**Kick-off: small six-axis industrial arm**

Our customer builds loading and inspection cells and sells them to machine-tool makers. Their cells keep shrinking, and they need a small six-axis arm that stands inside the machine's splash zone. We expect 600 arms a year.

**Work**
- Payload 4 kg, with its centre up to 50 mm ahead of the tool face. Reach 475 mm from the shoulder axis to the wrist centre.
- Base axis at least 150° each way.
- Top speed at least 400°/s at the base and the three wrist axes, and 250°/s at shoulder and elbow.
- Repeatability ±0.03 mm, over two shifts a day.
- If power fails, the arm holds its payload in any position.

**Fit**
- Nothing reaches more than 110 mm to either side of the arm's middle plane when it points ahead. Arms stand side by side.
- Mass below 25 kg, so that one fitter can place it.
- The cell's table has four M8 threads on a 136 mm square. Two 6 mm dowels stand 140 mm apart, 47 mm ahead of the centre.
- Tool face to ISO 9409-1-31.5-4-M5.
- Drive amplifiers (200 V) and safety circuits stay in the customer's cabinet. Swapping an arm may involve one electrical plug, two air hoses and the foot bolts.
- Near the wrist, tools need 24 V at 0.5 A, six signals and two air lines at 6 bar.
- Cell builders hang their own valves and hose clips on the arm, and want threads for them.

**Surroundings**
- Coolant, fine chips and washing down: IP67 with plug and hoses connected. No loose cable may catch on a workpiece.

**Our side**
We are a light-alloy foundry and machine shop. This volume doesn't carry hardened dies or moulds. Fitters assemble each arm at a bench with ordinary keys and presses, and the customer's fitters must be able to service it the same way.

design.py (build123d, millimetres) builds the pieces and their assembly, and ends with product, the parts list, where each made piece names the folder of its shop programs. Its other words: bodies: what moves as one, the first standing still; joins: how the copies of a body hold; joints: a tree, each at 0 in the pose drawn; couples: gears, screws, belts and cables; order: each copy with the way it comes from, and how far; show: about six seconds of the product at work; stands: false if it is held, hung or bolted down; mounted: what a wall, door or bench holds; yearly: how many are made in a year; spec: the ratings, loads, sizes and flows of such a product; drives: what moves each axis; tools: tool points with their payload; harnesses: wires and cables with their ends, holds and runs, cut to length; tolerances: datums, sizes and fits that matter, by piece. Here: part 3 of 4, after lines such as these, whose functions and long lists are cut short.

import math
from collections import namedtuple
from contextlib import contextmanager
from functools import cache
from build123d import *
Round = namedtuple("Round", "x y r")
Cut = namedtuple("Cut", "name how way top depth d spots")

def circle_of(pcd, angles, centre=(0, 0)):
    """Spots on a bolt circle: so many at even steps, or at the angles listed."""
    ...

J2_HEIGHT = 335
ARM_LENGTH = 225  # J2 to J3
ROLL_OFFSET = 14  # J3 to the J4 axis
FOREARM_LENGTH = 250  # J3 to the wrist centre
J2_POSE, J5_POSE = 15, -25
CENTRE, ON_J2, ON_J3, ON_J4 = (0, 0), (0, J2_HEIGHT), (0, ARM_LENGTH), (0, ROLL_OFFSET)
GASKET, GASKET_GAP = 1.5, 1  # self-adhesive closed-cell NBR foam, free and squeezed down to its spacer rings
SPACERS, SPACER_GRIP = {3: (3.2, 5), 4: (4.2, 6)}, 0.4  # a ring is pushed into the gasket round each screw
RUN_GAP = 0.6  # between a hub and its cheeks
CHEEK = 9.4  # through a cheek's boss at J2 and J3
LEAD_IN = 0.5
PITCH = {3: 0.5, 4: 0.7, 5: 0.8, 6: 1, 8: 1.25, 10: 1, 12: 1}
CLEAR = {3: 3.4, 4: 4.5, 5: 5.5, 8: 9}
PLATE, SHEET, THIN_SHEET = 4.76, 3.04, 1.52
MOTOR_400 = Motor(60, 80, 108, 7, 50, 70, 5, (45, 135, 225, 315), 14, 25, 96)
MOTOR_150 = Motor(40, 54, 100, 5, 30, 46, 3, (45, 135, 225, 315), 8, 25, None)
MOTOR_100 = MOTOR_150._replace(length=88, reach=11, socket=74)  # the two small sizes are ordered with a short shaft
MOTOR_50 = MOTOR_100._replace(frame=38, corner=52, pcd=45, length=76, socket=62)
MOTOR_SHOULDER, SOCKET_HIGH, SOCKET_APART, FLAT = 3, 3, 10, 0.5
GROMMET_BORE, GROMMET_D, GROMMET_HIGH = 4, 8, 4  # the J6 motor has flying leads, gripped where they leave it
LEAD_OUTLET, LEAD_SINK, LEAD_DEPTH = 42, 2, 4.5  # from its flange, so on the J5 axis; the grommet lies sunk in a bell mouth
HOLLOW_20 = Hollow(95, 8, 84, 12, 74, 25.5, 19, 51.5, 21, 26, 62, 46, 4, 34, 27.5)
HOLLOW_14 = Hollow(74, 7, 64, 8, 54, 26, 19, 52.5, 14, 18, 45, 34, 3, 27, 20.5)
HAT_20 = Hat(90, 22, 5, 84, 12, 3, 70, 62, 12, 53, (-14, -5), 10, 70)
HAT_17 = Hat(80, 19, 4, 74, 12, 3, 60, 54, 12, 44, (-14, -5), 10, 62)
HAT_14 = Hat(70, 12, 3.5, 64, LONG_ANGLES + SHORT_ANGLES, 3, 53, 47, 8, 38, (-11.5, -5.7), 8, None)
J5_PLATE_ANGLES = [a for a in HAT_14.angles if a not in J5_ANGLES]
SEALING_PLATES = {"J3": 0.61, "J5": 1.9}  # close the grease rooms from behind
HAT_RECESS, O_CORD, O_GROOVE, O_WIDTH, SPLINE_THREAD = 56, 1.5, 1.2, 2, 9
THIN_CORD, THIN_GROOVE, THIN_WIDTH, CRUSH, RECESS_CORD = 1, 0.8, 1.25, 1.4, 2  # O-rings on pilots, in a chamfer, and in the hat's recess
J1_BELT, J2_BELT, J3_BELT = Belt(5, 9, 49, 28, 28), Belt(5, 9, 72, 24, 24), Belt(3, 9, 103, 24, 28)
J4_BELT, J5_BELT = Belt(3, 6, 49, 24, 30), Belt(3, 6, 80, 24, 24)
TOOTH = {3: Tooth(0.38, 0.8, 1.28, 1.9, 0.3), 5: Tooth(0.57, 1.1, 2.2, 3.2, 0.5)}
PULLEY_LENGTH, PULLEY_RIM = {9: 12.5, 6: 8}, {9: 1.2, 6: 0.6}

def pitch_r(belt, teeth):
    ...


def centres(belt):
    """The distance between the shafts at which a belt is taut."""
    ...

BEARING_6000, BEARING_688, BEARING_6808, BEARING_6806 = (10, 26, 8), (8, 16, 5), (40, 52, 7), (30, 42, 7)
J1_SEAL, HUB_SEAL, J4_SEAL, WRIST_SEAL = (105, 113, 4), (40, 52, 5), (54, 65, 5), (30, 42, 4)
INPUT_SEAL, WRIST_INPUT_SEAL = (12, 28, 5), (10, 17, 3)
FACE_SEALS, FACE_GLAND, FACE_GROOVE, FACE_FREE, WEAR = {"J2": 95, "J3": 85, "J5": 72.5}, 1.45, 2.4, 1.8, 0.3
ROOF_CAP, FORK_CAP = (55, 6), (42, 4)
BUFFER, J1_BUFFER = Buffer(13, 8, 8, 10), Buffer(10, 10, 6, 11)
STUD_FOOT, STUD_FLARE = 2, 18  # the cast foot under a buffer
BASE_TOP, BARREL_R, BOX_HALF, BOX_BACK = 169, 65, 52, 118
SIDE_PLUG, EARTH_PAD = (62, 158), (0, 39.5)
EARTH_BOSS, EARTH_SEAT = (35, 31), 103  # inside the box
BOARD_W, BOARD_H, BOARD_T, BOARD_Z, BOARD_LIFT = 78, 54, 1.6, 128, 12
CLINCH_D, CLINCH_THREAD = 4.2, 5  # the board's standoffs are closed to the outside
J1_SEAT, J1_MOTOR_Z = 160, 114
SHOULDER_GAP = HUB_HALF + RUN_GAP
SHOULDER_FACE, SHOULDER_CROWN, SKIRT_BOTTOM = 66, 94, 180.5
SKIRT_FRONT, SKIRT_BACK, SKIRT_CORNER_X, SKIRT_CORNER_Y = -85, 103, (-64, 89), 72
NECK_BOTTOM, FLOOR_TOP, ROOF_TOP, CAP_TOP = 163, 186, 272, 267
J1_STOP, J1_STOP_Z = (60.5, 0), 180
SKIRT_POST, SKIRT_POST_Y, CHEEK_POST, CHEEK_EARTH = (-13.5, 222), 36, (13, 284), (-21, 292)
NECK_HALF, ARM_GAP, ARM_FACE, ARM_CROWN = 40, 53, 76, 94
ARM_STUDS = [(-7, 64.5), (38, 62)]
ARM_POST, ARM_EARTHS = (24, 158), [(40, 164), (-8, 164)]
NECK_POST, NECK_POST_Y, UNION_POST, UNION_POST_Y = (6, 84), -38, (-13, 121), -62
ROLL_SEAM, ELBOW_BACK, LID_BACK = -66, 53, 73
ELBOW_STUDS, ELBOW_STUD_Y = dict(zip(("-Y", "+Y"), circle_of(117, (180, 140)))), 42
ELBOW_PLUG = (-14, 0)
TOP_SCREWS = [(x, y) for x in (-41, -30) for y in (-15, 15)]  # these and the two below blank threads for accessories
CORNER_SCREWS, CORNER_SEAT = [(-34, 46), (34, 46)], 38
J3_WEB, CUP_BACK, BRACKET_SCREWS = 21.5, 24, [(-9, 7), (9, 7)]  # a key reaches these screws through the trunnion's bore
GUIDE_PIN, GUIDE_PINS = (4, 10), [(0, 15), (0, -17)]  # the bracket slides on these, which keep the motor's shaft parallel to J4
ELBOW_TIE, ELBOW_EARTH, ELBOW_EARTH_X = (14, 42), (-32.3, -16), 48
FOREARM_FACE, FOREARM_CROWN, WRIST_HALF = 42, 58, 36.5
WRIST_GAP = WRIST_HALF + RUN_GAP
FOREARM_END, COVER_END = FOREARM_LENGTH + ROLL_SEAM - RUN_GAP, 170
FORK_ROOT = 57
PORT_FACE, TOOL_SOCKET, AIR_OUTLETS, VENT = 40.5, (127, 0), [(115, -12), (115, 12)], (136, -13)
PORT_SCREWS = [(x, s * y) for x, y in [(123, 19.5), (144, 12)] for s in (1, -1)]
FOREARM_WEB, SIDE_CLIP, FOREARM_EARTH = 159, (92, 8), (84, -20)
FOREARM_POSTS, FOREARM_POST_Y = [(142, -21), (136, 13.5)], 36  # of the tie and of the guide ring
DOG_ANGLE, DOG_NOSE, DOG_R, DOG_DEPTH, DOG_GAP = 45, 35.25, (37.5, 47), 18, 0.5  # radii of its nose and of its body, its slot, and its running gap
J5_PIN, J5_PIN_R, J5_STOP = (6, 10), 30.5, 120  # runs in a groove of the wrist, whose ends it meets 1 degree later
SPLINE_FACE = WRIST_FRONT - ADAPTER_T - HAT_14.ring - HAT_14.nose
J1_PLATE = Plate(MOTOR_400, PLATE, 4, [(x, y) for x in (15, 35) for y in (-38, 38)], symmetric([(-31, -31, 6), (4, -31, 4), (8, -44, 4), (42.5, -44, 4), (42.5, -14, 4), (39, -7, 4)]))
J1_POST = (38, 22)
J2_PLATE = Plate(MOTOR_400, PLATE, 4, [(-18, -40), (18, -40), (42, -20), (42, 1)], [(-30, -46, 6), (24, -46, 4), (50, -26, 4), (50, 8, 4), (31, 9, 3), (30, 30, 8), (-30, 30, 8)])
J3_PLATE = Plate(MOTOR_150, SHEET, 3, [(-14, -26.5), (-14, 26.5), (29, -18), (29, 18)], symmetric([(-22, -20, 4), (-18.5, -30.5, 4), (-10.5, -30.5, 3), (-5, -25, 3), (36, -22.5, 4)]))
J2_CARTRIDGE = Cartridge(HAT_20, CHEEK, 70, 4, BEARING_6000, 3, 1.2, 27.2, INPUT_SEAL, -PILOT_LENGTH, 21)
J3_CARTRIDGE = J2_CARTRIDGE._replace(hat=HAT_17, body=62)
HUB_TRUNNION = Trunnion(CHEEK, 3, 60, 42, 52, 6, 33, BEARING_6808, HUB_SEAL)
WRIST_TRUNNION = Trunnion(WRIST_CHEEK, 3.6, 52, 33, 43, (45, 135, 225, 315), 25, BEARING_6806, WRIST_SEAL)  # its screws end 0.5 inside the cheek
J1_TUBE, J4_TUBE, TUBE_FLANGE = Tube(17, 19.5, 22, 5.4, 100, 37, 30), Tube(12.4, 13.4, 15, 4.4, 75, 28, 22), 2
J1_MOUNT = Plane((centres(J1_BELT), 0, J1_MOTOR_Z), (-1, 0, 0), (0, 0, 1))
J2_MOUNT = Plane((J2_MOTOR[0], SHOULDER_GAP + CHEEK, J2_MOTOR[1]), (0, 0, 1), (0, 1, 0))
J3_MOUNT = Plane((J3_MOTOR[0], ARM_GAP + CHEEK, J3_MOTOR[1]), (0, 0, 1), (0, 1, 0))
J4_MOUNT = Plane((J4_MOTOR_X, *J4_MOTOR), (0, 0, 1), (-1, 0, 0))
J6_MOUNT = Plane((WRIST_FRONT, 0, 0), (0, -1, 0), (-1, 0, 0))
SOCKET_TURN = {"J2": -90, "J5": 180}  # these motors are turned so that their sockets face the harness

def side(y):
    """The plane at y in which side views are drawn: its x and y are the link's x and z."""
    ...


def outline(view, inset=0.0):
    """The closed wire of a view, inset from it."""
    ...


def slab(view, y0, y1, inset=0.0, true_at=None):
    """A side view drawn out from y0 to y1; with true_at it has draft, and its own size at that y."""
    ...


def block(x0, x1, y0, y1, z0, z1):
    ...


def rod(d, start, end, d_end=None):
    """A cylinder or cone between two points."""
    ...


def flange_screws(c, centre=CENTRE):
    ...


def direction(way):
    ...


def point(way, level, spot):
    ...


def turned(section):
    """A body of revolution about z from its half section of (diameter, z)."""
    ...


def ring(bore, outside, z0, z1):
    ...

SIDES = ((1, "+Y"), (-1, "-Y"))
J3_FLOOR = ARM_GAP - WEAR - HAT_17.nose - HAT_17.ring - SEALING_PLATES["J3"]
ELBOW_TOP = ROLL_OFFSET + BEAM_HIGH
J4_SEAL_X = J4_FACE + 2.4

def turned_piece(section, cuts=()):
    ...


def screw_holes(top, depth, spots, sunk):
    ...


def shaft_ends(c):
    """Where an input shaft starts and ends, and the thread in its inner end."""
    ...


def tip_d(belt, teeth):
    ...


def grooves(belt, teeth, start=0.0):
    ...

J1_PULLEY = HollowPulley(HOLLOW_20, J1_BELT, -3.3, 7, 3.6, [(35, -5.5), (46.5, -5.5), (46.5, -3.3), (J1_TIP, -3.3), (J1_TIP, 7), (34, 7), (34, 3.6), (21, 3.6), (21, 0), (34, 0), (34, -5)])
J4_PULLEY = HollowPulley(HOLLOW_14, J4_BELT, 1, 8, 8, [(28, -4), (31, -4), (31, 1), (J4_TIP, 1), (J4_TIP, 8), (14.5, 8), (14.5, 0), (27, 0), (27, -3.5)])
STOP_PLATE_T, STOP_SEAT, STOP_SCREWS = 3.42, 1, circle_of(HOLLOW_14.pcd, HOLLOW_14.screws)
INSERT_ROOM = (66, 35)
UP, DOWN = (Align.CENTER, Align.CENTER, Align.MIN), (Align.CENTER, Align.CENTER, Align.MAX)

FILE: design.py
def bearing_ring(size, inner):
    bore, outside, width = size
    race = bore + 0.32 * (outside - bore)
    return ring(bore, race, 0, width) if inner else turned([(race + 0.1, 0.3), (outside - 3, 0.3), (outside - 3, 0), (outside, 0), (outside, width), (outside - 3, width), (outside - 3, width - 0.3), (race + 0.1, width - 0.3)])


def lip_seal(size):
    bore, outside, width = size
    return turned([(outside, 0), (outside, width), (bore + 1, width), (bore, width / 2), (bore, width / 2 - 0.5), (bore + 1, 0.6), (bore + 2.6, 0.6), (bore + 2.6, width - 1.2), (outside - 2.4, width - 1.2), (outside - 2.4, 0)])


def o_ring(bore, cord):
    return Torus((bore + cord) / 2, cord / 2)


def face_seal(bore):
    """A U of PTFE round a spring, open to the outside, with its lips as they stand when free."""
    heel, lips, low, high = bore + 0.1, bore + 2 * FACE_GROOVE - 0.6, FACE_GLAND / 2 - 0.05, FACE_FREE / 2
    half = [(heel, low), (heel + 1.6, low), (lips, high), (lips, high - 0.4), (heel + 1.6, low - 0.4)]
    return turned([(d, -z) for d, z in half] + half[::-1])


def sealing_cap(d, high):
    return turned([(0, 0), (d, 0), (d, -high), (d - 3, -high), (d - 3, -1.5), (0, -1.5)])


def circlip(c, lugs=0.0):
    """A bore ring; lugs: how far its eyes stand in from the groove's floor."""
    r = c.groove / 2
    with BuildPart() as clip:
        with BuildSketch():
            Circle(r)
            with Locations((0.3 * bool(lugs), 0)):
                Circle(0.82 * r, mode=Mode.SUBTRACT)
            if lugs:
                with Locations(*circle_of(c.groove - lugs - 0.2, (-24, 24))):
                    Circle(lugs / 2 - 0.1)
                    Circle(1, mode=Mode.SUBTRACT)
            Rectangle(c.groove, 0.2 * c.groove, align=(Align.MIN, Align.CENTER), mode=Mode.SUBTRACT)
        extrude(amount=-c.clip)
    return clip.part


def lead_outlet(m):
    return Plane((m.frame / 2 - LEAD_SINK, 0, -LEAD_OUTLET), (0, 0, 1), (1, 0, 0))


def motor_sockets(m):
    """The mouths of the power and the encoder socket, with z out of them."""
    if m.socket:
        return [Plane((m.frame / 2 + SOCKET_HIGH, s * SOCKET_APART / 2, -m.socket), (0, 0, 1), (1, 0, 0)) for s in (1, -1)]
    return [Plane((0, s * SOCKET_APART / 2, -m.length - SOCKET_HIGH), (1, 0, 0), (0, 0, -1)) for s in (1, -1)]


def rotor_discs(m, gap=0.0):
    """The magnet stack, the brake's disc and the encoder's disc."""
    discs = [(0.52 * m.frame, 48 - m.length, -m.flange - 6), (0.62 * m.frame, 30 - m.length, 33 - m.length), (0.55 * m.frame, 15 - m.length, 16 - m.length)]
    return [rod(d + 2 * gap, (0, 0, z0 - gap), (0, 0, z1 + gap)) for d, z0, z1 in discs]


def motor_case(m, leads=False):
    holes = circle_of(m.pcd, m.angles)
    with BuildPart() as case:
        with BuildSketch():
            Rectangle(m.frame, m.frame)
            Circle(m.corner / 2, mode=Mode.INTERSECT)
            with Locations(*holes):
                Circle(CLEAR[m.screw] / 2, mode=Mode.SUBTRACT)
        extrude(amount=-m.length)
        with BuildSketch(Plane.XY.offset(-m.flange)):  # ways for the key
            with PolarLocations(m.pcd / 2 + 5, 4, start_angle=45):
                SlotCenterToCenter(10, 2 * m.screw)
        extrude(amount=-m.length, mode=Mode.SUBTRACT)
        with BuildSketch(Plane.XY.offset(18 - m.length), Plane.XY.offset(46 - m.length)):  # seams of encoder, brake and stator
            Rectangle(m.frame + 2, m.frame + 2)
            Rectangle(m.frame - 1, m.frame - 1, mode=Mode.SUBTRACT)
        extrude(amount=0.8, mode=Mode.SUBTRACT)
        Cylinder(m.pilot / 2, 2.5, align=UP)
        with Locations((0, 0, 3)):
            Cylinder(m.shaft / 2 + 1.05, m.length - 10, align=DOWN, mode=Mode.SUBTRACT)
        add(rotor_discs(m, 0.4), mode=Mode.SUBTRACT)
        if leads:
            with Locations(lead_outlet(m)):
                Cone(GROMMET_D / 2 + 1, GROMMET_D / 2 + 1 + LEAD_SINK, LEAD_SINK, align=UP, mode=Mode.SUBTRACT)
                Cylinder(GROMMET_D / 2, LEAD_DEPTH, align=DOWN, mode=Mode.SUBTRACT)
        else:
            for mouth, size in zip(motor_sockets(m), [(8.9, 6.9), (9.2, 4.6)]):
                with Locations(mouth):
                    Box(11.5, SOCKET_APART, SOCKET_HIGH + 1, align=DOWN)
                    Box(*size, 6.2, align=DOWN, mode=Mode.SUBTRACT)
    return case.part


def motor_shaft(m):
    with BuildPart() as shaft:
        add(turned([(0, 14 - m.length), (m.shaft + 2, 14 - m.length), (m.shaft + 2, MOTOR_SHOULDER), (m.shaft, MOTOR_SHOULDER), (m.shaft, m.reach - LEAD_IN), (m.shaft - 1, m.reach), (3, m.reach), (3, m.reach - 8), (0, m.reach - 8)]))
        add(rotor_discs(m))
        add(block(m.shaft / 2 - FLAT, m.shaft, -9, 9, MOTOR_SHOULDER, m.reach), mode=Mode.SUBTRACT)
    return shaft.part


def hollow_housing(u):
    top = u.out - 3
    section = [(u.shaft + 0.1, -u.depth), (u.body - 1.6, -u.depth), (u.body, 0.8 - u.depth), (u.body, 0), (u.od, 0), (u.od, u.flange), (u.body, u.flange), (u.body, top - 0.8), (u.body - 1.6, top), (u.out_d + 0.1, top), (u.out_d + 0.1, 2), (u.shaft + 0.1, 2)]
    return turned_piece(section, screw_holes(u.flange, u.flange, circle_of(u.pcd, u.screws), False))


def hollow_threads(u):
    return (Cut("output", "tap through", "+Z", u.out, 1.5 * u.out_screw + 1, u.out_screw, circle_of(u.out_pcd, 8)),
            Cut("input", "tap through", "-Z", u.out + 1 - u.length, 5.3, 3, circle_of(u.in_pcd, 6)))


def hollow_output(u):
    return turned_piece([(u.shaft + 0.9, 2.3), (u.out_d, 2.3), (u.out_d, u.out - 0.5), (u.out_d - 1, u.out), (u.shaft + 0.9, u.out)], hollow_threads(u)[:1])


def hollow_input(u):
    low = u.out + 1 - u.length
    return turned_piece([(u.bore, low), (u.in_d, low), (u.in_d, -u.depth - 0.4), (u.shaft, -u.depth - 0.4), (u.shaft, u.out + 1), (u.bore, u.out + 1)], hollow_threads(u)[1:])


def spline_threads(u):
    return Cut("spline", "tap through", "+Z", 0, SPLINE_THREAD, 3, circle_of(u.spline_pcd, u.spline_screws))


def hat_spline(u):
    """Circular spline and inner race; its face lies at z = 0, the unit below."""
    back, step = 3 - u.nose - u.ring, u.pilot + 2 * THIN_GROOVE
    return turned_piece([(u.pilot, back), (u.spline_d, back), (u.spline_d, -0.5), (u.spline_d - 1, 0), (step, 0), (step, -THIN_WIDTH), (u.pilot, -THIN_WIDTH)], [spline_threads(u)])


def hat_flexspline(u):
    """Hat-shaped flexspline on the outer race of the crossed roller bearing."""
    back = -u.nose - u.ring
    groove = [(u.o_ring - 0.4, back), (u.o_ring - 0.4, back + O_GROOVE), (u.o_ring + 3.6, back + O_GROOVE), (u.o_ring + 3.6, back)] if u.o_ring else []
    section = [(u.pilot - 2.2, back + 1.5), (HAT_RECESS, back + 1.5), (HAT_RECESS, back), *groove, (u.od - 0.4, back), (u.od, back + 0.2), (u.od, -u.nose), (u.spline_d + 0.1, -u.nose),
               (u.spline_d + 0.1, back + 2.6), (u.pilot - 0.6, back + 2.6), (u.pilot - 0.6, -4.5), (u.pilot - 2.2, -4.5)]
    return turned_piece(section, [Cut("screws", "drill", "+Z", -u.nose, u.ring, CLEAR[u.screw], circle_of(u.pcd, u.angles))])


def wave_generator(u, hub_end, dish=0.0):
    """Cam with its thin bearing, on a ground hub that reaches to hub_end; a dished cam leaves room for the shaft seal."""
    with BuildPart() as cam:
        add(rod(u.pilot - 2.6, (0, 0, u.wave[0]), (0, 0, u.wave[1])))
        if dish:
            add(rod(0.6 * u.pilot, (0, 0, u.wave[1] - dish), (0, 0, u.wave[1])), mode=Mode.SUBTRACT)
        add(rod(u.shaft + 2, (0, 0, u.wave[0] + 1), (0, 0, hub_end)))
        chamfer(cam.edges().filter_by(GeomType.CIRCLE).sort_by_distance((0, 0, hub_end))[0], 0.3)  # leads the seal's lip on
        Cylinder(u.shaft / 2, 60, mode=Mode.SUBTRACT)
        add(block(u.shaft / 2 - FLAT + 0.02, u.shaft / 2 + 0.2, -2.5, 2.5, min(u.wave[0], hub_end), u.wave[1]))
    return cam.part


def set_screw_threads(belt, bore):
    middle, d = PULLEY_LENGTH[belt.width] / 2, {3: 3, 5: 4}[belt.pitch]
    return d, [((bore / 2 - FLAT, 0, middle), (bore / 2 + 2 * d, 0, middle)), ((0, bore / 2, middle), (0, bore / 2 + 2 * d, middle))]


def pulley(belt, teeth, bore, flanged):
    tip, length, rim = tip_d(belt, teeth), PULLEY_LENGTH[belt.width], PULLEY_RIM[belt.width] * flanged
    d, threads = set_screw_threads(belt, bore)
    with BuildPart() as wheel:
        add(ring(bore, tip, 0, length))
        if flanged:
            add([ring(bore, tip + 3.6, z, z + rim) for z in (0, length - rim)])
        with BuildSketch(Plane.XY.offset(rim)):
            add(grooves(belt, teeth))
        extrude(amount=length - 2 * rim, mode=Mode.SUBTRACT)
        for x, y in ((tip, 0), (0, tip)):
            add(rod(d, (0, 0, length / 2), (x, y, length / 2)), mode=Mode.SUBTRACT)
    return wheel.part


def timing_belt(belt):
    """Round the motor's pulley at the origin and the reducer's on +x."""
    tooth = TOOTH[belt.pitch]
    wheels = [Round(0, 0, pitch_r(belt, belt.driver)), Round(centres(belt), 0, pitch_r(belt, belt.driven))]
    line = outline(wheels)
    first = line.param_at_point((-wheels[0].r, 0))
    half = [(0.46 * tooth.width, 0), (0.36 * tooth.width, 0.55 * tooth.depth), (0.15 * tooth.width, 0.88 * tooth.depth)]
    inside = []
    for k in range(belt.teeth):
        for along, deep in [(-a, d) for a, d in half] + half[::-1]:
            u = (first + (k + along / belt.pitch) / belt.teeth) % 1
            inside.append(line @ u + Vector(0, 0, 1).cross(line % u) * (tooth.under + deep - 0.02))
    with BuildPart() as band:
        extrude(Face(outline(wheels, -tooth.back), [Wire.make_polygon(inside)]), amount=belt.width / 2, both=True)
    return band.part


POSTS = {10: 8, 20: 8, 30: 8, 50: 6}  # length of the hexagon and of its stud


def standoff(length):
    with BuildPart() as pillar:
        with BuildSketch():
            RegularPolygon(3.5, 6, major_radius=False, rotation=30)
        extrude(amount=length)
        Cylinder(2, POSTS[length], align=DOWN)
        with Locations((0, 0, length)):
            Cylinder(2, 8, align=DOWN, mode=Mode.SUBTRACT)
    return pillar.part


def clinch_standoff():
    return turned([(0, 0), (CLINCH_D, 0), (CLINCH_D, BOARD_LIFT), (3, BOARD_LIFT), (3, BOARD_LIFT - CLINCH_THREAD), (0, BOARD_LIFT - CLINCH_THREAD)])


CLIP_T, CLIP_REACH = 1.2, 8


def p_clip(d):
    """The screw stands at the origin, the bundle runs along y."""
    x = -d / 2 - CLIP_REACH
    with BuildPart() as clip:
        with BuildSketch(Plane.XZ):
            Polygon((x, 0), (5, 0), (5, 2 * CLIP_T), (x, 2 * CLIP_T), align=None)
            with Locations((x, d / 2 + CLIP_T)):
                Circle(d / 2 + CLIP_T)
                Circle(d / 2, mode=Mode.SUBTRACT)
        extrude(amount=5, both=True)
        Cylinder(2.2, 10, mode=Mode.SUBTRACT)
    return clip.part


INSERTS = {"power": (-11.5, 42, 7, 6), "signal": (21.5, 22, 5, 5)}  # middle, length, columns and rows of contacts
INSERT_BACK, LEVER_PIVOT, EARTH_TERMINAL = -7, (24, 12), (3, -13, -12)


def connector_housing():
    with BuildPart() as shell:
        with BuildSketch():
            RectangleRounded(93, 43.4, 5)
            with GridLocations(83, 32, 2, 2):
                Circle(CLEAR[4] / 2, mode=Mode.SUBTRACT)
        extrude(amount=5)
        with BuildSketch():
            RectangleRounded(73, 43, 5)
        extrude(amount=22)
        with BuildSketch(Plane.XZ):
            with Locations(LEVER_PIVOT, (-LEVER_PIVOT[0], LEVER_PIVOT[1])):
                Circle(3)
        extrude(amount=28.5, both=True)
        with BuildSketch():
            RectangleRounded(*INSERT_ROOM, 2)
        extrude(amount=22, mode=Mode.SUBTRACT)
    return shell.part


def connector_lever():
    with BuildPart() as lever:
        with BuildSketch():
            RectangleRounded(98, 55, 8)
            RectangleRounded(93, 50, 6, mode=Mode.SUBTRACT)
        extrude(amount=40)
        add(slab([Round(*LEVER_PIVOT, 7), (40, 21, 8), (54, 22, 2), (54, 33, 2), (22, 33, 5)], -30, 30), mode=Mode.INTERSECT)
        add(slab([(47.5, 25, 1), (53, 24, 1), (54, 38, 1.5), (47.5, 38, 1.5)], -15.5, 15.5))  # grip
        add(rod(6, (LEVER_PIVOT[0], -30, LEVER_PIVOT[1]), (LEVER_PIVOT[0], 30, LEVER_PIVOT[1])), mode=Mode.SUBTRACT)
    return lever.part


def connector_insert(kind):
    middle, length, columns, rows = INSERTS[kind]
    with BuildPart() as insert:
        with Locations((middle, 0, INSERT_BACK)):
            Box(length - 3, INSERT_ROOM[1] - 1, 7, align=UP)
        with Locations((middle, 0, 0)):
            Box(length - 3, INSERT_ROOM[1], 12, align=UP)
            with GridLocations((length - 5) / columns, 5, columns, rows):
                Cylinder(0.8, 20, align=UP)
        if kind == "power":  # twin terminal of the leading earth contact
            with Locations((middle, 0, 0)), Locations(EARTH_TERMINAL):
                Box(10, 6, INSERT_BACK - EARTH_TERMINAL[2], align=UP)
    return insert.part


def fitting(d, below, key, section, bore=0):
    """A threaded body with a hexagon on the wall at z = 0 and a turned head."""
    with BuildPart() as body:
        add(turned([(0, -below), (d, -below), (d, 0), *section, (0, section[-1][1])]))
        with BuildSketch():
            RegularPolygon(key / 2, 6, major_radius=False)
        extrude(amount=2.5)
        if bore:
            Cylinder(bore / 2, 80, mode=Mode.SUBTRACT)
    return body.part


HOSE_D, UNION_BELOW, SOCKET_BELOW = 3, 15, 10
UNION_D, UNION_LENGTH = 8, 22


def hose_union():
    half = [(UNION_D, UNION_LENGTH / 2 - 2), (5, UNION_LENGTH / 2 - 2), (5, UNION_LENGTH / 2 - 1), (7, UNION_LENGTH / 2 - 1), (7, UNION_LENGTH / 2), (HOSE_D, UNION_LENGTH / 2)]
    return turned([(d, -z) for d, z in half[::-1]] + half)


LABEL, LABEL_SPOT = (60, 40, 0.2), (sum(SKIRT_CORNER_X) / 2, 235)  # on the shoulder's belt cover, below its bosses


def warning_label():
    """Lies bent on the cover's crown, which it touches at the origin."""
    (wide, high, thick), rise = LABEL, SHOULDER_CROWN - SKIRT_CORNER_Y
    r = ((SKIRT_CORNER_X[1] - SKIRT_CORNER_X[0]) ** 2 / 4 + rise**2) / (2 * rise)
    with BuildPart() as label:
        add(block(-wide / 2, wide / 2, -high / 2, high / 2, -10, 5))
        add(rod(2 * (r + thick), (0, -high, -r), (0, high, -r)), mode=Mode.INTERSECT)
        add(rod(2 * r, (0, -high, -r), (0, high, -r)), mode=Mode.SUBTRACT)
    return label.part


# ======== The pieces
PIECES = {}
WHITE, BLACK, CAST = "#f2f2f0 paint", "#202022 paint", "aluminium A356"  # powder coats, on A356 in the T6 temper


def made(name, material, finish, **more):
    PIECES[name] = {"folder": name.lower().replace(" ", "_"), "material": material, "finish": finish, **more}


def bought(name, what, material=None, finish=None, grams=None, **more):
    PIECES[name] = {"bought": what, **{k: v for k, v in dict(material=material, finish=finish, grams=grams).items() if v}, **more}


def thread(d, start, end, male=False):
    return {"male": male, "d": d, "pitch": PITCH[d], "from": list(start), "to": list(end)}


def tapped(cut):
    return [thread(cut.d, p, p - direction(cut.way) * cut.depth) for p in (point(cut.way, cut.top, s) for s in cut.spots)]


made("Base", CAST, BLACK)
for piece in ("Shoulder", "Lower arm", "Elbow housing", "Forearm", "Wrist body", "Elbow lid", "Forearm cover",
              "Shoulder belt cover", "Shoulder cable cover", "Arm belt cover", "Arm cable cover"):
    made(piece, CAST, WHITE)
for piece in ("Shoulder gasket", "Arm gasket", "Forearm gasket", "Lid gasket"):
    made(piece, "foam", "#e4e4e2 rubber")
for piece in ("Bottom gasket", "Rear gasket"):
    made(piece, "foam", "black rubber")
for piece in ("J2 input housing", "J3 input housing", "J5 input housing", "J1 input pulley", "J4 input pulley", "J4 cable tube"):
    made(piece, "aluminium 6061-T6", "aluminium")
made("J6 motor adapter", "aluminium 6061-T6", "black anodised")
for piece in ("Input shaft", "J5 input shaft", "Tool flange"):
    made(piece, "steel C45", "blackened steel")
for piece in ("Seal sleeve", "Trunnion", "Wrist trunnion"):
    made(piece, "stainless steel 420", "stainless steel")  # the seals' tracks are hardened and ground
for piece in ("J1 cable tube", "J4 tube mouth"):
    made(piece, "acetal (POM)", "white plastic")
for piece in ("J1 motor plate", "J2 motor plate", "J3 motor plate", "J4 motor bracket", "J5 motor plate", "J5 sealing plate", "Elbow tie plate"):
    made(piece, "steel DC01", "zinc steel")
for piece in ("J4 stop plate", "J4 stop dog"):
    made(piece, "wear steel 450 HB", "grey steel")
for piece in ("Rear plate", "Bottom plate"):
    made(piece, "steel DC01", BLACK)
made("J3 sealing plate", "stainless steel 304", "stainless steel")
for axis in FACE_SEALS:
    made(f"{axis} wear washer", "stainless spring steel 301", "stainless steel")
made("Encoder board", "FR4", "green")

MOTORS = {"400 W": (MOTOR_400, 1.27, 1.3, (1060, 390)), "150 W": (MOTOR_150, 0.48, 0.48, (560, 140)),
          "100 W": (MOTOR_100, 0.32, 0.32, (450, 110)), "50 W": (MOTOR_50, 0.16, 0.32, (370, 80))}  # N m, brake, grams of case and rotor
MOTORS["50 W with leads"] = MOTORS["50 W"]
for watts, (motor, torque, brake, grams) in MOTORS.items():
    unit = (f"AC servo motor {watts}, {motor.frame} frame, 200 V, {torque} N m, 6000 rpm, with 24 V brake {brake} N m and multi-turn absolute encoder, "
            f"flatted shaft {motor.reach} long" + " to order" * (motor.reach < MOTOR_150.reach))
    bought(f"Servo motor {watts}", unit, "aluminium", "black paint", grams[0])
    bought(f"Servo rotor {watts}", unit, "steel", "bright steel", grams[1], threads=[thread(3, (0, 0, motor.reach), (0, 0, motor.reach - 8))])
bought("Lead grommet", f"strain relief grommet {GROMMET_BORE} x {GROMMET_D} x {GROMMET_HIGH}, nbr", "rubber NBR", "black rubber")
for axis, u, unit, grams in [("J1", HOLLOW_20, "strain wave reducer, size 20, 80 to 1, 34 N m, with 21 mm hollow shaft and crossed roller bearing", (938, 276, 120)),
                             ("J4", HOLLOW_14, "strain wave reducer, size 14, high-torque series (SHG), 50 to 1, 7 N m, with 14 mm hollow shaft and crossed roller bearing", (483, 142, 74))]:
    bought(f"{axis} reducer housing", unit, "alloy steel", "grey steel", grams[0])
    bought(f"{axis} reducer output", unit, "bearing steel", "bright steel", grams[1], threads=tapped(hollow_threads(u)[0]))
    bought(f"{axis} reducer input", unit, "alloy steel", "bright steel", grams[2], threads=tapped(hollow_threads(u)[1]))
for axis, u, size, grams in [("J2", HAT_20, "20, high-torque series (SHG), 100 to 1, 52 N m", (290, 440, 80)), ("J3", HAT_17, "17, high-torque series (SHG), 100 to 1, 31 N m", (195, 320, 55)),
                             ("J5", HAT_14, "14, flat, 80 to 1, 5.4 N m", (110, 180, 40)), ("J6", HAT_14, "14, flat, 50 to 1, 3.7 N m", (110, 180, 40))]:
    unit, finish = f"strain wave reducer, hat unit {size}, with sealed crossed roller bearing", "blackened steel" if axis == "J6" else "grey steel"
    bought(f"{axis} circular spline", unit, "alloy steel", finish, grams[0], threads=tapped(spline_threads(u)))
    bought(f"{axis} flexspline", unit, "alloy steel", finish, grams[1])
    bought(f"{axis} wave generator", unit, "alloy steel", "bright steel", grams[2])
BELTS = {"J1": J1_BELT, "J2": J2_BELT, "J3": J3_BELT, "J4": J4_BELT, "J5": J5_BELT}
for axis, b in BELTS.items():
    bought(f"{axis} belt", f"timing belt HTD {b.pitch}M, {b.width} wide, endless, {b.pitch * b.teeth} long, {b.teeth} teeth", "rubber", "black rubber", round(b.pitch**2 * b.teeth * b.width / 1350, 1), flexible=True)
# Belt, teeth, bore, flanges. Only the motor's pulley guides a belt, so that it slides onto the other from the side
PULLEYS = {"J1 motor pulley": (J1_BELT, 28, 14, True), "J2 motor pulley": (J2_BELT, 24, 14, True), "J2 input pulley": (J2_BELT, 24, 10, False),
           "J3 motor pulley": (J3_BELT, 24, 8, True), "J3 input pulley": (J3_BELT, 28, 10, False), "Wrist pulley": (J5_BELT, 24, 8, True), "J5 input pulley": (J5_BELT, 24, 8, False)}
for piece, (b, teeth, bore, _) in PULLEYS.items():
    size, holes = set_screw_threads(b, bore)
    bought(piece, f"timing pulley HTD {b.pitch}M, {teeth} teeth, {b.width} mm belt, bore {bore}, without hub", "aluminium 6061", "aluminium", threads=[thread(size, *h) for h in holes])
for number, size, load, grams in [("6000", BEARING_6000, 4.5, (6.5, 12.5)), ("688", BEARING_688, 1.2, (1.5, 2.5))]:
    for race, share in zip(("inner", "outer"), grams):  # both rings are pressed, which takes up the extra clearance
        bought(f"Bearing {number} {race} ring", f"sealed ball bearing {number}-2RS, " + "%d x %d x %d, radial, " % size + f"{load} kN, clearance C3", "bearing steel", "ground steel", share)
for number, size, load, grams in [("6808", BEARING_6808, 3.4, 16), ("6806", BEARING_6806, 2.9, 12)]:
    for race in ("inner", "outer"):
        bought(f"Bearing {number} {race} ring", "thin section bearing %d x %d x %d, radial, " % size + f"{load} kN", "bearing steel", "ground steel", grams)
for piece, size in [("J1 seal", J1_SEAL), ("Hub seal", HUB_SEAL), ("J4 seal", J4_SEAL), ("Wrist seal", WRIST_SEAL), ("Input seal", INPUT_SEAL), ("J5 input seal", WRIST_INPUT_SEAL), ("J6 input seal", WRIST_INPUT_SEAL)]:
    bought(piece, "rotary shaft seal %d x %d x %d, nbr" % size, "rubber NBR", "black rubber")
for piece, size in [("Roof cap", ROOF_CAP), ("Fork cap", FORK_CAP)]:
    bought(piece, "sealing end cap %d x %d, nbr on steel" % size, "rubber NBR", "#ececec plastic")
O_RINGS = {"J2 O ring": (HAT_20.o_ring, O_CORD), "J3 O ring": (HAT_17.o_ring, O_CORD), "J4 O ring": (HOLLOW_14.body, O_CORD), "J5 O ring": (HAT_RECESS - 2 * RECESS_CORD, RECESS_CORD),
           "Trunnion O ring": (HUB_TRUNNION.pilot, O_CORD), "Wrist trunnion O ring": (WRIST_TRUNNION.pilot, O_CORD),
           **{f"Pilot O ring {u.pilot}": (u.pilot, THIN_CORD) for u in (HAT_20, HAT_17, HAT_14)},
           **{f"{axis} housing O ring": (c.body - 2 * THIN_CORD, THIN_CORD) for axis, c in [("J2", J2_CARTRIDGE), ("J3", J3_CARTRIDGE)]}}
for piece, size in O_RINGS.items():
    bought(piece, "ORING %gx%g" % size)
for axis, size in FACE_SEALS.items():
    bought(f"{axis} face seal", f"spring-energised PTFE rotary face seal, light spring, {size} inside, for a gland {FACE_GROOVE} wide and {FACE_GLAND} deep", "PTFE", "dark grey plastic", flexible=True)
bought("Circlip 26", "bore circlip DIN 472 26 x 1.2, groove 27.2 x 1.3", "spring steel", "black steel", flexible=True)
bought("Circlip 16", "bore snap ring SB 16 x 1, without lugs, groove 16.6 x 1.1", "spring steel", "black steel", flexible=True)
for size in (3, 4):
    bought(f"Washer M{size}", f"ISO7089 M{size}")
    bought(f"Large washer M{size}", f"large washer ISO 7093 M{size}", "steel", "zinc steel")
    bought(f"Spacer ring M{size}", "spacer ring %g x %g x %g" % (*SPACERS[size], GASKET_GAP), "stainless steel", "stainless steel")
bought("Earth lock washer", "serrated lock washer DIN 6798 A 4.3", "spring steel", "zinc steel")
for piece, b, grams in [("Stop buffer", BUFFER, 11), ("J1 stop buffer", J1_BUFFER, 8)]:
    bought(piece, f"stop buffer {b.d} x {b.high}, core of class 12.9, M{b.stud} stud with thread lock, polyurethane coat", "steel", "#dcdcdc plastic", grams,
           threads=[thread(b.stud, (0, 0, 0), (0, 0, -b.length), True)])
bought("Guide pin", "ground dowel pin %d x %d, h8" % GUIDE_PIN, "steel", "ground steel")
bought("J5 stop pin", "ground dowel pin %d x %d, h8, with pulling thread" % J5_PIN, "stainless steel", "ground steel")
for size, stud in POSTS.items():
    bought(f"Cable post {size}", f"male-female hexagon standoff M4 x {size} + {stud}, 7 across flats, brass, with thread lock", "brass", "nickel",
           threads=[thread(4, (0, 0, 0), (0, 0, -stud), True), thread(4, (0, 0, size), (0, 0, size - 8))])
for size in (5, 8, 9, 10, 11):
    bought(f"Cable clip {size}", f"nylon P-clip {size} mm, 10 wide, M4, black", "pa6", "black plastic", flexible=True)
CONNECTOR = "heavy-duty connector size 10 B, bulkhead housing with two levers, crimp inserts of 42 pins 250 V 10 A and 25 D-sub pins 50 V 4 A"
bought("Connector housing", CONNECTOR, "aluminium", BLACK, 75)  # like the fittings below it is sold with its own seal, which is left undrawn
bought("Connector lever", CONNECTOR, "PC", "black plastic", 12)
bought("Power insert", CONNECTOR, "PC", "grey plastic", 45)
bought("Signal insert", CONNECTOR, "PC", "grey plastic", 22)
bought("Tool socket", "circular connector M12 A, 8 pins, M12 x 1 mount, with screw cap and potted leads, 30 V, 2 A", "stainless steel", "stainless steel", 16, threads=[thread(12, (0, 0, 0), (0, 0, -SOCKET_BELOW), True)])
for piece, kind in [("Air inlet", "long"), ("Air outlet", "flush")]:
    bought(piece, f"push-in bulkhead union M10 x 1, {kind}, for {HOSE_D} mm tube, 10 bar", "brass", "nickel" if kind == "flush" else "black plastic", 8, threads=[thread(10, (0, 0, 0), (0, 0, -UNION_BELOW), True)])
bought("Hose union", f"push-in straight union {UNION_D} x {UNION_LENGTH}, for {HOSE_D} mm tube, 10 bar", "brass", "nickel", 3)
bought("Vent", "membrane vent M5, IP67", "stainless steel", "stainless steel", 3, threads=[thread(5, (0, 0, 0), (0, 0, -5), True)])
bought("Warning label", "self-adhesive aluminium foil label %g x %g x %g, printed: prop the arm before you loosen a belt or reach under it" % LABEL, "aluminium", "#f0c020 paint", 1.3)
bought("Board standoff", f"blind self-clinching standoff M3 x {BOARD_LIFT}, for a {CLINCH_D} hole", "steel", "zinc steel", threads=[thread(3, (0, 0, BOARD_LIFT), (0, 0, BOARD_LIFT - CLINCH_THREAD))])


# ======== Assembly: each copy's place and body, in the order in which it goes in
GROUND = Location()
ARM = Pos(0, 0, J2_HEIGHT) * Rot(0, J2_POSE, 0)
ELBOW = ARM * Pos(0, 0, ARM_LENGTH)
FOREARM = ELBOW * Pos(-FOREARM_LENGTH, 0, ROLL_OFFSET)
WRIST = FOREARM * Rot(0, J5_POSE, 0)
FLIP = Rot(180, 0, 0)
PLACES, BODIES, ORDER, JOINS, JOINTS, COUPLES, DRIVES, HOLDS, SOCKETS, EARTHS = {}, {}, [[]], [], [], [], [], {}, {}, {}


def at(frame, *local):
    return [round(v, 4) for v in (frame * Pos(*local)).position]


def along(frame, *local):
    return [round(v, 7) for v in (frame * Pos(*(local or (0, 0, 1)))).position - frame.position]


def on(link, way, level, spot=CENTRE):
    """The frame on a machined face of a link, z out of it."""
    return link * Plane(point(way, level, spot), (0, 1, 0) if way[1] == "X" else (1, 0, 0), direction(way)).location


def copy(piece, body, place):
    PLACES.setdefault(piece, []).append(place)
    BODIES.setdefault(body, []).append(f"{piece}-{len(PLACES[piece])}")
    return BODIES[body][-1]


def put(copies, way, travel=200):
    ORDER[-1].append({"put": list(copies), **({"from": way, "travel": travel} if ORDER[-1] else {})})


def fit(piece, body, place, back=False, pressed=None):
    """One copy, which comes down its own z, or up it."""
    name = copy(piece, body, place)
    put([name], along(place, 0, 0, -1 if back else 1))
    if pressed:
        JOINS.append([name, pressed, "press"])
    return name


def through_lid(name, *moves):
    """A piece that is led in through the back of the elbow; the moves count from its place outward."""
    ORDER[-1].append({"put": [name], "path": [along(ELBOW, *move) for move in (*moves, (100, 0, 0))]})


@contextmanager
def built_aside(name, way, travel=250, path=None):
    ORDER.append([])
    yield
    steps = ORDER.pop()
    ORDER[-1].append({"group": name, "steps": steps})
    ORDER[-1].append({"put": ["@" + name], **({"path": path} if path else {"from": way, "travel": travel})})


STANDARDS = {"Cap": "ISO4762", "Cover": "ISO4762", "Button": "ISO7380", "Sunk": "ISO10642", "Set": "ISO4026", "Blanking": "ISO7380", "Earth": "ISO7380"}
SCREWS = {}


def screw_piece(kind, d, length):
    """The thread lock also seals the few threads that pass an outer wall."""
    piece = f"{kind} screw M{d}x{length}, thread lock"
    SCREWS[piece] = (STANDARDS[kind], d, length)
    bought(piece, f"{STANDARDS[kind]} M{d}x{length}", finish="stainless steel" if kind in ("Cover", "Blanking") else "black steel")
    return piece


def screws(kind, d, length, body, seats, washer=None):
    if washer:
        put([copy(washer[0], body, s) for s in seats], along(seats[0]))
        seats = [s * Pos(0, 0, washer[1]) for s in seats]
    names = [copy(screw_piece(kind, d, length), body, s) for s in seats]
    put(names, along(seats[0]))
    return names


def spots_on(frame, spots, z=0.0):
    return [frame * Pos(x, y, z) for x, y in spots]


def hinge(name, parent, child, frame, limits=None):
    JOINTS.append({"name": name, "type": "hinge", "on": parent, "moves": child, "at": at(frame), "axis": along(frame), **({"range": limits} if limits else {})})


WASHERS, LARGE_WASHERS = {3: ("Washer M3", 0.5), 4: ("Washer M4", 0.8)}, {3: ("Large washer M3", 0.8), 4: ("Large washer M4", 1)}
EARTH_WASHER = ("Earth lock washer", 0.8)
LINKS = ["base", "shoulder", "lower arm", "elbow", "forearm", "wrist", "flange"]
AxisData = namedtuple("AxisData", "limits speed rated peak ratio watts")
# Ranges count from the pose as drawn. Rated and peak torques are the reducers'; each motor gives more, and stays within 6000 rpm.
# The payload's centre lies within 50 mm of the tool face; with it the controller lengthens the ramps at long reach.
# Buffers lie past both ends of J1, J2 and J3, a dog past those of J4, a pin past those of J5; J6 has the controller's limits only.
AXES = {"J1": AxisData([-170, 170], 450, 34, 74, -80, "400 W"),
        "J2": AxisData([-125 - J2_POSE, 100 - J2_POSE], 318, 52, 107, -100, "400 W"),
        "J3": AxisData([-55, 195], 288, 31, 70, -100, "150 W"),
        "J4": AxisData([-170, 170], 550, 7, 23, -50, "100 W"),
        "J5": AxisData([-120 - J5_POSE, 120 - J5_POSE], 450, 5.4, 16, -80, "50 W"),
        "J6": AxisData([-360, 360], 612, 3.7, 12, 51, "50 W with leads")}


def links_of(axis):
    return LINKS[int(axis[1]) - 1:int(axis[1]) + 1]


def fit_motor(axis, mount, shaft):
    data, parent, mount = AXES[axis], links_of(axis)[0], mount * Rot(0, 0, SOCKET_TURN.get(axis, 0))
    pair = [copy(f"Servo motor {data.watts}", parent, mount), copy(f"Servo rotor {data.watts}", f"{axis} rotor", shaft)]
    put(pair, along(mount, 0, 0, -1))
    hinge(f"{axis} rotor", parent, f"{axis} rotor", mount)
    DRIVES.append({"joint": axis, "by": pair, "rated": data.rated, "peak": data.peak, "speed": data.speed, "brake": True})
    SOCKETS[axis] = (pair[0], [mount * s.location for s in motor_sockets(MOTORS[data.watts][0])])


def screw_motor(axis, mount, length):
    motor = MOTORS[AXES[axis].watts][0]
    screws("Cap", motor.screw, length, links_of(axis)[0], [s * FLIP for s in spots_on(mount, circle_of(motor.pcd, motor.angles), -motor.flange)])


def fit_pulley(piece, body, place):
    name, (belt, _, bore, _) = fit(piece, body, place), PULLEYS[piece]
    d, holes = set_screw_threads(belt, bore)
    for tip, head in holes:
        length, way = {3: 5, 4: 8}[d], (Vector(head) - Vector(tip)).normalized()
        screws("Set", d, length, body, [place * Plane(Vector(tip) + way * length, z_dir=way).location])
    return name


def toward(mount, joint):
    """The motor's frame, turned so that its x points at the joint's axis."""
    x, y, _ = (mount.inverse() * joint).position
    return mount * Rot(0, 0, math.degrees(math.atan2(y, x)))


def belt_drive(axis, mount, joint, wheel, wheel_z, driven, plate=None, way=None, path=None):
    """A motor on its slotted plate, with its pulley and belt."""
    body, belt, shaft = links_of(axis)[0], BELTS[axis], toward(mount, joint)
    with built_aside(f"{axis} motor", way or along(mount), path=path):
        fit_motor(axis, mount, shaft)
        put([copy(f"{axis} motor plate", body, mount) if plate else copy("J4 motor bracket", body, ELBOW)], along(mount))
        screw_motor(axis, mount, 12 if axis in ("J1", "J2") else 8)
        driver = fit_pulley(wheel, f"{axis} rotor", shaft * Pos(0, 0, wheel_z))
    band = copy(f"{axis} belt", body, shaft * Pos(0, 0, wheel_z + PULLEY_LENGTH[belt.width] / 2))
    ORDER[-1].append({"put": [band], "in_place": "wound"})  # an endless belt, looped over the pulleys while the motor is loose
    if plate is J1_PLATE:
        screws("Cap", 4, 14, body, [s * FLIP for s in spots_on(mount, plate.slots)], WASHERS[4])
    elif plate:
        screws("Cap", plate.screw, {3: 8, 4: 12}[plate.screw], body, spots_on(mount, plate.slots, plate.thickness), {3: WASHERS[3], 4: LARGE_WASHERS[4]}[plate.screw])
    else:
        through_lid(copy("Elbow tie plate", body, on(ELBOW, "-Y", J3_WEB - SHEET)), (0, 0, -27))
        screws("Cap", 4, 12, body, [on(ELBOW, "-Y", J3_WEB - SHEET - THIN_SHEET, p) for p in BRACKET_SCREWS], WASHERS[4])
    COUPLES.append({"follows": f"{axis} rotor", "drive": f"{axis} input", "between": [driver, driven], "belt": band})


def gear(axis, joint, fast, slow, follower="input"):
    parent, child = links_of(axis)
    hinge(axis, parent, child, joint, AXES[axis].limits)
    if follower == "input":
        hinge(f"{axis} input", parent, f"{axis} input", joint)
    COUPLES.append({"follows": f"{axis} {follower}", "drive": axis, "ratio": AXES[axis].ratio, "between": [fast, slow], "unit": True})


def hollow_reducer(axis, p, seat, mount, lengths):
    (parent, child), u = links_of(axis), p.unit
    fast = Plane(seat.position, along(toward(mount, seat), 1, 0, 0), along(seat)).location
    end = fast * Pos(0, 0, u.out + 1 - u.length) * FLIP
    with built_aside(f"{axis} reducer", along(seat)):
        parts = [copy(f"{axis} reducer housing", parent, seat), copy(f"{axis} reducer output", child, seat), copy(f"{axis} reducer input", f"{axis} input", fast)]
        put(parts, along(seat))
        wheel = fit(f"{axis} input pulley", f"{axis} input", end)
        screws("Button" if axis == "J4" else "Cap", 3, lengths[0], f"{axis} input", spots_on(end, circle_of(u.in_pcd, 6), p.web))
    if axis == "J4":  # the tooth stands opposite the forearm's dog
        fit("J4 stop plate", parent, seat * Pos(0, 0, u.flange) * Rot(0, 0, 180 - DOG_ANGLE))
    screws("Cap", 3, lengths[1], parent, spots_on(seat, circle_of(u.pcd, u.screws), u.flange + STOP_SEAT * (axis == "J4")))
    gear(axis, seat, parts[2], parts[1])
    return wheel


def fit_bearing(number, outer_body, inner_body, place, seat, back=False):
    rings = [copy(f"Bearing {number} outer ring", outer_body, place), copy(f"Bearing {number} inner ring", inner_body, place)]
    put(rings, along(place, 0, 0, -1 if back else 1))
    JOINS.append([rings[0], seat, "press"])
    return rings[1]


def fill_hub(axis, hub, drive_side, idle_side, cheek_side, u, angles, length, t):
    """The reducer, the idle bearing and the seals go into a hub before it enters its fork."""
    (parent, child), wrist = links_of(axis), t is WRIST_TRUNNION
    face, spline = (frame * Pos(0, 0, -WEAR) for frame in (drive_side, cheek_side))
    back = face * Pos(0, 0, -u.nose - u.ring)
    unit = [copy(f"{axis} flexspline", child, face), copy(f"{axis} circular spline", parent, spline)]
    if wrist:
        with built_aside("J5 reducer", along(face)):
            put(unit, along(face))
            fit("J5 O ring", child, back * Pos(0, 0, 0.75), True)
            fit("J5 sealing plate", child, back * Pos(0, 0, -SEALING_PLATES[axis]), True)
            screws("Cap", 3, 14, child, spots_on(face, circle_of(u.pcd, J5_PLATE_ANGLES), -u.nose))  # 0.4 N m: they only draw the plate onto its O-ring
    else:
        if axis in SEALING_PLATES:
            fit(f"{axis} sealing plate", child, back * Pos(0, 0, -SEALING_PLATES[axis]))
        fit(f"{axis} O ring", child, back * Pos(0, 0, O_GROOVE / 2))
        put(unit, along(face))
    screws("Cap", u.screw, length, child, spots_on(face, circle_of(u.pcd, angles), -u.nose))
    fit(f"{axis} face seal", child, face * Pos(0, 0, -FACE_GLAND / 2))
    fit(f"Pilot O ring {u.pilot}", parent, spline * Pos(0, 0, -THIN_WIDTH / 2))
    JOINS.append([fit(f"{axis} wear washer", parent, spline), unit[1], "glue"])  # flange sealant on both faces; it holds the washer until the screws do
    seal = idle_side * Pos(0, 0, -RUN_GAP - t.seal[2])
    inner = fit_bearing("6806" if wrist else "6808", child, parent, seal * Pos(0, 0, -t.bearing[2]), hub)
    fit("Wrist seal" if wrist else "Hub seal", child, seal, pressed=hub)
    return inner

def close_fork(axis, drive_side, idle_side, mount, c, t, inner):
    """The trunnion goes in through one cheek, the input cartridge through the other."""
    parent, fast, wrist = links_of(axis)[0], f"{axis} input", t is WRIST_TRUNNION
    fit("Wrist trunnion O ring" if wrist else "Trunnion O ring", parent, idle_side * Pos(0, 0, t.cheek - O_GROOVE / 2))
    JOINS.append([fit("Wrist trunnion" if wrist else "Trunnion", parent, idle_side), inner, "glue"])  # retaining compound: the ring finds its own place along the pin
    screws("Sunk" if wrist else "Cap", 3, 8, parent, spots_on(idle_side, circle_of(t.pcd, t.screws), t.cheek + t.flange))
    spindle = Plane(drive_side.position, along(toward(mount, drive_side), 1, 0, 0), along(drive_side)).location
    spindle *= Rot(0, 0, BELTS[axis].teeth % 2 * 180 / BELTS[axis].driven)
    if c.body:
        fit(f"{axis} housing O ring", parent, drive_side * Pos(0, 0, 0.3 * CRUSH))
    with built_aside(f"{axis} cartridge", along(drive_side)):
        housing = fit(f"{axis} input housing", parent, drive_side)
        rings = [fit_bearing("688" if wrist else "6000", parent, fast, drive_side * Pos(0, 0, c.first + k * c.bearing[2]), housing, True) for k in (1, 0)]
        fit(f"Circlip {c.bearing[1]}", parent, drive_side * Pos(0, 0, c.first), True)
        fit("J5 input seal" if wrist else "Input seal", parent, drive_side * Pos(0, 0, c.nose), True, housing)
        shaft = fit("J5 input shaft" if wrist else "Input shaft", fast, spindle)
        JOINS.extend([r, shaft, "press"] for r in rings)
        wave, d = fit(f"{axis} wave generator", fast, spindle * Pos(0, 0, -WEAR), True), shaft_ends(c)[2]
        screws("Button" if wrist else "Cap", d, 8, fast, [spindle * Pos(0, 0, c.hat.wave[0] - WEAR) * FLIP], LARGE_WASHERS[d])
        driven = fit_pulley(f"{axis} input pulley", fast, spindle * Pos(0, 0, c.pulley))
    screws("Sunk" if wrist else "Cap", 3, 12 if wrist else 20, parent, spots_on(drive_side, circle_of(c.hat.spline_pcd, c.hat.spline_screws), c.cheek + c.flange))
    if c.body:
        screws("Cap", 3, 10, parent, spots_on(drive_side, flange_screws(c), c.cheek + c.flange))
    gear(axis, drive_side, wave, f"{axis} flexspline-1")
    return driven


def fit_tube(axis, t, seat):
    body = links_of(axis)[1]
    fit(f"{axis} cable tube", body, seat)
    screws("Button", 3, 6, body, spots_on(seat, circle_of(t.pcd, 3), TUBE_FLANGE))


def fit_clip(hold, body, seat, high, d, turn):
    """A P-clip on a post; the harness is held in its loop."""
    if high:
        fit(f"Cable post {high}", body, seat)
    place = seat * Pos(0, 0, high) * Rot(0, 0, turn)
    HOLDS[hold] = {"by": fit(f"Cable clip {d}", body, place), "at": at(place, -d / 2 - CLIP_REACH, 0, d / 2 + CLIP_T), "along": along(place, 0, 1, 0)}
    return screws("Button", 4, 8, body, [place * Pos(0, 0, 2 * CLIP_T)], WASHERS[4])[0]


def fit_tie_post(hold, body, seat, high, spot):
    """The harness runs along this post through the spot, and is tied to it; the washer keeps the tie on."""
    HOLDS[hold] = {"tie": fit(f"Cable post {high}", body, seat), "at": at(seat, *spot, high - 5), "along": along(seat)}
    screws("Button", 4, 8, body, [seat * Pos(0, 0, high)], WASHERS[4])


def fit_union(body, place):
    """A hose union in a P-clip; gives the frame in its middle, with z along it."""
    middle = place * Pos(-UNION_D / 2 - CLIP_REACH, 0, UNION_D / 2 + CLIP_T) * Rot(90, 0, 0)
    pair = [copy(f"Cable clip {UNION_D}", body, place), copy("Hose union", body, middle)]
    with built_aside(pair[1].lower(), along(place)):
        for name in pair:
            put([name], along(middle))
    JOINS.append([*pair, "clamp"])
    return middle


def fit_earth(end, body, seat, length, turn):
    """A link's own earth screw on a bare seat; the lead leaves at this angle."""
    screw_copy, = screws("Earth", 4, length, body, [seat], EARTH_WASHER)
    EARTHS[end] = {"on": screw_copy, "by": "ring M4", "at": at(seat), "out": along(seat * Rot(0, 0, turn), 1, 0, 0), "row": along(seat)}


def close_with(piece, gasket, body, place, middle, spots, way):
    """A cover with its self-adhesive gasket, into which the spacer rings are pushed; middle: a frame halfway through the seam."""
    with built_aside(f"{piece.lower()} {len(PLACES.get(piece, [])) + 1}", way, 200):
        shell = fit(piece, body, place)
        stick_gasket(gasket, shell, body, middle, spots, 3, [-v for v in way])


def stick_gasket(gasket, shell, body, middle, spots, size, way):
    """The foam lies on the shell at its free thickness; way: out of the shell."""
    foam = copy(gasket, body, Pos(Vector(way) * (GASKET - GASKET_GAP) / 2) * middle * Pos(0, 0, -GASKET / 2))
    put([foam], way)
    JOINS.append([foam, shell, "glue"])
    rings = [copy(f"Spacer ring M{size}", body, s) for s in spots_on(middle, spots, -GASKET_GAP / 2)]
    put(rings, way)
    JOINS.extend([r, foam, "press"] for r in rings)


def fit_cover(cover, link, body, gasket, far, near):
    for (s, way), piece in zip(SIDES, (far, near)):
        middle = link * side(s * (cover.face - GASKET_GAP / 2)).location
        close_with(piece, gasket, body, link * FLIP if s < 0 and near == far else link, middle, cover.screws, along(link, 0, s, 0))
        screws("Cover", 3, 10, body, [on(link, way, s * (cover.face + cover.seat), p) for p in cover.screws])


# ---- J1
fit("Base", "base", GROUND)
J1_AXIS = on(GROUND, "+Z", J1_SEAT)
wheel = hollow_reducer("J1", J1_PULLEY, J1_AXIS, J1_MOUNT.location, (8, 16))
fit("J1 seal", "base", Pos(0, 0, BASE_TOP - J1_SEAL[2]), pressed="Base-1")
belt_drive("J1", J1_MOUNT.location, J1_AXIS, "J1 motor pulley", 7, wheel, J1_PLATE, [0, 0, -1])
fit_clip("base", "base", J1_MOUNT.location * Pos(*J1_POST) * FLIP, 50, 11, 135)
fit_earth("base earth", "base", on(GROUND, "+X", EARTH_SEAT, EARTH_BOSS), 8, 180)
for s, way in SIDES:
    screws("Button", 6, 8, "base", [on(GROUND, way, s * (BOX_HALF - 0.5), SIDE_PLUG)])
with built_aside("shoulder", [0, 0, 1]):
    fit("Shoulder", "shoulder", GROUND)
    fit("Seal sleeve", "shoulder", GROUND, True, "Shoulder-1")  # pressed on with sealant
    fit("J1 stop buffer", "shoulder", on(GROUND, "-Z", J1_STOP_Z, J1_STOP))
    fit_tube("J1", J1_TUBE, Pos(0, 0, FLOOR_TOP))
screws("Cap", 4, 12, "shoulder", spots_on(GROUND, circle_of(HOLLOW_20.out_pcd, 8), FLOOR_TOP))
fit("Roof cap", "shoulder", Pos(0, 0, CAP_TOP), pressed="Shoulder-1")
fit_clip("skirt", "shoulder", on(GROUND, "-Y", SKIRT_POST_Y, SKIRT_POST), 30, 11, 180)

# ---- J2
J2_SIDES = [on(GROUND, way, s * SHOULDER_GAP, ON_J2) for s, way in SIDES]
with built_aside("lower arm", [0, 0, 1]):
    fit("Lower arm", "lower arm", ARM)
    race = fill_hub("J2", "Lower arm-1", *[on(ARM, way, s * SHOULDER_GAP) for s, way in SIDES], J2_SIDES[0], HAT_20, HAT_20.angles, 30, HUB_TRUNNION)
    for spot in ARM_STUDS:
        fit("Stop buffer", "lower arm", on(ARM, "-Y", -NECK_HALF - STUD_FOOT, spot))
wheel = close_fork("J2", *J2_SIDES, J2_MOUNT.location, J2_CARTRIDGE, HUB_TRUNNION, race)
belt_drive("J2", J2_MOUNT.location, J2_SIDES[0], "J2 motor pulley", J2_CARTRIDGE.pulley - CHEEK, wheel, J2_PLATE)
fit_clip("cheek", "shoulder", on(GROUND, "-Y", -SHOULDER_GAP - CHEEK - 5, CHEEK_POST), 10, 10, 0)
fit_earth("shoulder earth", "shoulder", on(GROUND, "-Y", -SHOULDER_GAP - CHEEK - 5, CHEEK_EARTH), 8, -90)

# ---- J3, with the J4 drive inside the elbow
J3_SIDES = [on(ELBOW, way, s * ARM_GAP) for s, way in SIDES]
J4_AXIS = on(ELBOW, "-X", ROLL_SEAM, ON_J4)
with built_aside("elbow", along(ARM)):
    fit("Elbow housing", "elbow", ELBOW)
    for spot in GUIDE_PINS:
        JOINS.append([fit("Guide pin", "elbow", on(ELBOW, "+Y", J3_FLOOR - 0.1 - GUIDE_PIN[1], spot)), "Elbow housing-1", "glue"])  # retaining compound
    fit("J4 O ring", "elbow", J4_AXIS * Pos(0, 0, -O_GROOVE / 2))
    wheel = hollow_reducer("J4", J4_PULLEY, J4_AXIS, ELBOW * J4_MOUNT.location, (12, 14))
    over_the_pins = [along(ELBOW, *move) for move in [(0, -2.7, 0), (32, 0, 0), (0, 2.7, 0), (100, 0, 0)]]
    belt_drive("J4", ELBOW * J4_MOUNT.location, J4_AXIS, "Wrist pulley", MOTOR_SHOULDER, wheel, path=over_the_pins)
    fit_earth("elbow earth", "elbow", on(ELBOW, "+X", ELBOW_EARTH_X, ELBOW_EARTH), 8, 90)
    race = fill_hub("J3", "Elbow housing-1", *J3_SIDES, J3_SIDES[0], HAT_17, HAT_17.angles, 25, HUB_TRUNNION)
    for s, way in SIDES:
        fit("Stop buffer", "elbow", on(ELBOW, way, s * (ELBOW_STUD_Y + STUD_FOOT), ELBOW_STUDS[way]))
    screws("Blanking", 6, 8, "elbow", [on(ELBOW, "+Z", ELBOW_TOP - 0.8, ELBOW_PLUG)])
    screws("Blanking", 3, 6, "elbow", [on(ELBOW, "+Z", ELBOW_TOP, p) for p in TOP_SCREWS])
    screws("Blanking", 3, 6, "elbow", [on(ELBOW, "+X", CORNER_SEAT, p) for p in CORNER_SCREWS])
wheel = close_fork("J3", *J3_SIDES, ARM * J3_MOUNT.location, J3_CARTRIDGE, HUB_TRUNNION, race)
belt_drive("J3", ARM * J3_MOUNT.location, J3_SIDES[0], "J3 motor pulley", J3_CARTRIDGE.pulley - CHEEK, wheel, J3_PLATE)
fit_clip("arm", "lower arm", on(ARM, "-Y", -ARM_GAP - CHEEK - 5, ARM_POST), 10, 9, 0)
for end, spot in zip(("lower earth", "upper earth"), ARM_EARTHS):
    fit_earth(end, "lower arm", on(ARM, "-Y", -ARM_GAP - CHEEK - 5, spot), 8, -90)
fit_tie_post("neck", "lower arm", on(ARM, "-Y", NECK_POST_Y, NECK_POST), 20, (9, 0))
UNION_SEAT = on(ARM, "-Y", UNION_POST_Y, UNION_POST) * Rot(0, 0, 170)
UNIONS = [fit_union("lower arm", UNION_SEAT)]
fit("Cable post 10", "lower arm", UNION_SEAT * Pos(0, 0, 2 * CLIP_T))
UNIONS.append(fit_union("lower arm", UNION_SEAT * Pos(0, 0, 2 * CLIP_T + 10)))
screws("Button", 4, 8, "lower arm", [UNION_SEAT * Pos(0, 0, 4 * CLIP_T + 10)], WASHERS[4])

# ---- J4
with built_aside("forearm", along(J4_AXIS)):
    fit("Forearm", "forearm", FOREARM)
    fit("J4 seal", "forearm", on(FOREARM, "+X", J4_SEAL_X), pressed="Forearm-1")
    fit_tube("J4", J4_TUBE, on(FOREARM, "-X", FOREARM_WEB))
    slot = on(FOREARM, "+X", FOREARM_END - DOG_DEPTH) * Rot(0, 0, DOG_ANGLE)
    put([copy("J4 stop dog", "forearm", slot * side(PLATE / 2).location)], along(slot))
    JOINS.append(["J4 stop dog-1", "Forearm-1", "glue"])  # retaining compound
screws("Cap", 3, 10, "forearm", spots_on(on(FOREARM, "-X", FOREARM_WEB), circle_of(HOLLOW_14.out_pcd, 8)))
fit("Fork cap", "forearm", on(FOREARM, "-X", FORK_ROOT), pressed="Forearm-1")
mouth = copy("J4 tube mouth", "forearm", on(FOREARM, "+X", FOREARM_WEB + J4_TUBE.length))
through_lid(mouth, (46, 0, 0), (0, 12, 0))
JOINS.append([mouth, "J4 cable tube-1", "press"])
for piece, spot in [("Tool socket", TOOL_SOCKET), ("Air outlet", AIR_OUTLETS[0]), ("Air outlet", AIR_OUTLETS[1]), ("Vent", VENT)]:
    fit(piece, "forearm", on(FOREARM, "+Z", PORT_FACE, spot))
screws("Blanking", 3, 6, "forearm", [on(FOREARM, "+Z", PORT_FACE, p) for p in PORT_SCREWS])
fit_tie_post("forearm", "forearm", on(FOREARM, "-Y", FOREARM_POST_Y, FOREARM_POSTS[0]), 50, (-7.5, -5))
fit_clip("guide", "forearm", on(FOREARM, "-Y", FOREARM_POST_Y, FOREARM_POSTS[1]), 30, 11, 90)  # a wide ring: the harness turns in it, and stays on the J4 axis
fit_earth("forearm earth", "forearm", on(FOREARM, "-Y", -FOREARM_FACE, FOREARM_EARTH), 6, 0)

# ---- J5, with the J6 drive inside the wrist
# The J6 adapter is bedded in flange sealant on both faces, whose film is left undrawn
J5_SIDES = [on(FOREARM, way, s * WRIST_GAP) for s, way in SIDES]
J6_SEAT = WRIST * J6_MOUNT.location
J6_LEADS = J6_SEAT * lead_outlet(MOTOR_50).location
J6_AXIS = WRIST * Plane((SPLINE_FACE, 0, 0), (0, 0, 1), (-1, 0, 0)).location
